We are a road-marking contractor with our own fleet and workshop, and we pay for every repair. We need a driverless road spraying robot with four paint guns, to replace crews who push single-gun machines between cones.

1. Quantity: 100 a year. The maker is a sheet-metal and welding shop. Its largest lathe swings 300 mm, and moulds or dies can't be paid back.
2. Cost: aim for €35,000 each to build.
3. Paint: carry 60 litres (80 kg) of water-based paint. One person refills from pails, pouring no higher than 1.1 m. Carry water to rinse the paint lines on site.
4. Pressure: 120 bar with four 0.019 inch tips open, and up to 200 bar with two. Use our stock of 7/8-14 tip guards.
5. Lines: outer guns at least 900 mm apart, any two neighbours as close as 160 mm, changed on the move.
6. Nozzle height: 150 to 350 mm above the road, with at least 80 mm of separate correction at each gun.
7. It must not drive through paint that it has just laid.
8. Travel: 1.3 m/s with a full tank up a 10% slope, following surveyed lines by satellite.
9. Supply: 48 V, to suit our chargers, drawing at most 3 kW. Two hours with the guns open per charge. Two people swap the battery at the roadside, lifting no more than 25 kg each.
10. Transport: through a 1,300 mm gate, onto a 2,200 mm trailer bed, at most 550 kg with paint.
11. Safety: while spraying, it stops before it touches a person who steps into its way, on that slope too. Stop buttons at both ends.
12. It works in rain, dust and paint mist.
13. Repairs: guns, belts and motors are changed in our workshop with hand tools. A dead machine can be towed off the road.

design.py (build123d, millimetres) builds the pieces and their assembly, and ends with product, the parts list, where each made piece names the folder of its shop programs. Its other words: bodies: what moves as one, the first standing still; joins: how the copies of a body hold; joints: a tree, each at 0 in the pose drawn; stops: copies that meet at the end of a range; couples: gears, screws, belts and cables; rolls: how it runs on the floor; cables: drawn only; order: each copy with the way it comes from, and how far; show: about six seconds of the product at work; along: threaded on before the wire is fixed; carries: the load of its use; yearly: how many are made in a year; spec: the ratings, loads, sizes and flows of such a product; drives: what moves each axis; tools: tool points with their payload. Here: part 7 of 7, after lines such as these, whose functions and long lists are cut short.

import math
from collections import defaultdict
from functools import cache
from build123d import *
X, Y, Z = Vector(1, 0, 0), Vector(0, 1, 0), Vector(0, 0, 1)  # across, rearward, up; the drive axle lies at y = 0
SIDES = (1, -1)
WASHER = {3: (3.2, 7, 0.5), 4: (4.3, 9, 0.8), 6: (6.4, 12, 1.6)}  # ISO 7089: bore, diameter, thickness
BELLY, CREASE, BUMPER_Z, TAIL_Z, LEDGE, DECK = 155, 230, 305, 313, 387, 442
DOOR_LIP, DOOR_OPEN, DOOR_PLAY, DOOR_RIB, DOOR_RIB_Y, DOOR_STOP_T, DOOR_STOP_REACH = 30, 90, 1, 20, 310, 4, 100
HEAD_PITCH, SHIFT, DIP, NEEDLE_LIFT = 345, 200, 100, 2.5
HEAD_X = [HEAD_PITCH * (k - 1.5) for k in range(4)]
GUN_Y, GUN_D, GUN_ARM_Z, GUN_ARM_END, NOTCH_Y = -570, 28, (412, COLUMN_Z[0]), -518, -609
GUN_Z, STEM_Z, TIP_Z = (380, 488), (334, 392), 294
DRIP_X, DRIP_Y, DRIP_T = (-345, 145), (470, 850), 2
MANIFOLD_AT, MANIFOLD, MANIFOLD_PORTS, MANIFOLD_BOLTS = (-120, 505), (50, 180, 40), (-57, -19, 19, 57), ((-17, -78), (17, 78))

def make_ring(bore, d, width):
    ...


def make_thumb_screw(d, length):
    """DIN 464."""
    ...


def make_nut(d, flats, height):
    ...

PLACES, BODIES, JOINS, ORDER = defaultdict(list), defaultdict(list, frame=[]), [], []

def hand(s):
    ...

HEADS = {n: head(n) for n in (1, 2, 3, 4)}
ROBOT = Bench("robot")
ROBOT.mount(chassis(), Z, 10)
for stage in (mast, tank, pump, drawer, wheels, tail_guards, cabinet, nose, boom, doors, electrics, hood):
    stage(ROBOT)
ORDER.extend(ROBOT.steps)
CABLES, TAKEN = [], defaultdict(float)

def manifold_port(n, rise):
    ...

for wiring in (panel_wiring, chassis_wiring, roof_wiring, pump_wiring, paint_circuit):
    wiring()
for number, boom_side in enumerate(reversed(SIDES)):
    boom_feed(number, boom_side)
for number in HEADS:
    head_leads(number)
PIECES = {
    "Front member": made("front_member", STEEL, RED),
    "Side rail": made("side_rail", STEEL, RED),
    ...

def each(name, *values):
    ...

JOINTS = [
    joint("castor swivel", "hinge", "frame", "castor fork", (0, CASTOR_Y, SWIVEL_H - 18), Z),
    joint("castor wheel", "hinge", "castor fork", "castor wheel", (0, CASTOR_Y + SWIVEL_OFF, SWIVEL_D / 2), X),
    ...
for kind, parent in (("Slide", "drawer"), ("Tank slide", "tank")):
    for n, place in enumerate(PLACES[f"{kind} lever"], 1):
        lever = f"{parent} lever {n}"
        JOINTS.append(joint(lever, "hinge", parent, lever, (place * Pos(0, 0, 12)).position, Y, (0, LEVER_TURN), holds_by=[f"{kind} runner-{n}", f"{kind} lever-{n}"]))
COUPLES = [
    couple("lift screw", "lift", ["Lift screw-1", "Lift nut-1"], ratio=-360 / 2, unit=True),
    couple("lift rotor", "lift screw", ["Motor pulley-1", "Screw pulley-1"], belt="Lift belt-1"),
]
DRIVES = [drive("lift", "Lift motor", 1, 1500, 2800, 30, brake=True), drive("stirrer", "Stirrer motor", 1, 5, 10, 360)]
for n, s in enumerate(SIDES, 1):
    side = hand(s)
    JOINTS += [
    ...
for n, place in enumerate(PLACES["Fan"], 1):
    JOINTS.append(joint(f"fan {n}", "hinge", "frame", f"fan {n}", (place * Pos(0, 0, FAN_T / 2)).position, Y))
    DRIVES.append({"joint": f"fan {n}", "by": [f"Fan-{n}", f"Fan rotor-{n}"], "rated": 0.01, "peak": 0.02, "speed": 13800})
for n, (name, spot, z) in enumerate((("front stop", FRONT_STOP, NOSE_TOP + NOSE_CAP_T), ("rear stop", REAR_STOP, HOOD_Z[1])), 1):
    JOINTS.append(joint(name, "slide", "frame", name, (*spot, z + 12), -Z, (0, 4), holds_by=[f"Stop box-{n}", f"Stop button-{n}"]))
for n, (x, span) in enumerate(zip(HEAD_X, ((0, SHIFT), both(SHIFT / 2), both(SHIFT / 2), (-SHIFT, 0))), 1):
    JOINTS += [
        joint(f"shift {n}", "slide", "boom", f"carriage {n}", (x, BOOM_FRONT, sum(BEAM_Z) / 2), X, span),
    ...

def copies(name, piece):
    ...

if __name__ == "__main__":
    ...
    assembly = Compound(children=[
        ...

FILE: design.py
        *copies("Thin nut M8", make_nut(8, 13, 4)),  # Thin nut M8
        *copies("Thumb screw M5x16", make_thumb_screw(5, 16)),  # Thumb screw M5x16
        *copies("Thumb screw M6x12", make_thumb_screw(6, 12)),  # Thumb screw M6x12
        *copies("Washer M3", make_ring(*WASHER[3])),  # Washer M3
        *copies("Washer M4", make_ring(*WASHER[4])),  # Washer M4
    ])

product = {
    "name": "Four-gun road spraying robot",
    "yearly": 100,
    "pieces": PIECES,
    "bodies": BODIES,
    "joins": JOINS,
    "joints": JOINTS,
    "stops": [{"joint": f"{hand(s)} door", "at": DOOR_OPEN, "between": [f"Door stop arm-{n}", f"Door stop-{n}"]} for n, s in enumerate(SIDES, 1)],
    "couples": COUPLES,
    "drives": DRIVES,
    "tools": [{"on": f"Tip guard-{n}", "at": (x, GUN_Y, TIP_Z + 20), "payload_kg": 0.5} for n, x in enumerate(HEAD_X, 1)],  # a full hose and the jet's recoil
    "rolls": {"along": -Y, "wheels": [["left wheel", "Tyre-1"], ["right wheel", "Tyre-2"], ["castor wheel", "Castor wheel-1"]]},
    "cables": CABLES,
    "order": ORDER,
    "carries": [{"on": ["Tank floor-1"], "newtons": 800}],  # 80 kg of paint
    "show": [
        {"move": {**each("shift", 190, 60, -60, -190), "stirrer": 360}, "seconds": 1.5},
        {"move": {"lift": -100, **each("height", -50, -50, -50, -50)}, "seconds": 2},
        {"move": each("valve", *[NEEDLE_LIFT] * 4), "light": True, "seconds": 0.3},
        {"move": {"roll": -700, **each("shift", 0, -80, 80, 0)}, "seconds": 2.5},  # the boom trails, so the tyres stay out of wet paint
        {"move": each("valve", 0, 0, 0, 0), "seconds": 0.2},
        {"move": {"lift": 0, **each("height", 0, 0, 0, 0), **each("shift", 0, 0, 0, 0)}, "seconds": 1.5},
    ],
    "spec": {
        "grams": 418000,
        "volts": 48,
        "watts": 3000,
        "flows": [{"of": "water-based paint", "bar": 200, "bore": 7, "in": (MANIFOLD_AT[0] + MANIFOLD[1] / 2 + 26, MANIFOLD_AT[1], DECK + DRIP_T + MANIFOLD[2] / 2),
                   "out": manifold_port(n, 25)} for n in (0, 1)],  # the highest setting; four guns spray at 120 bar
    },
}
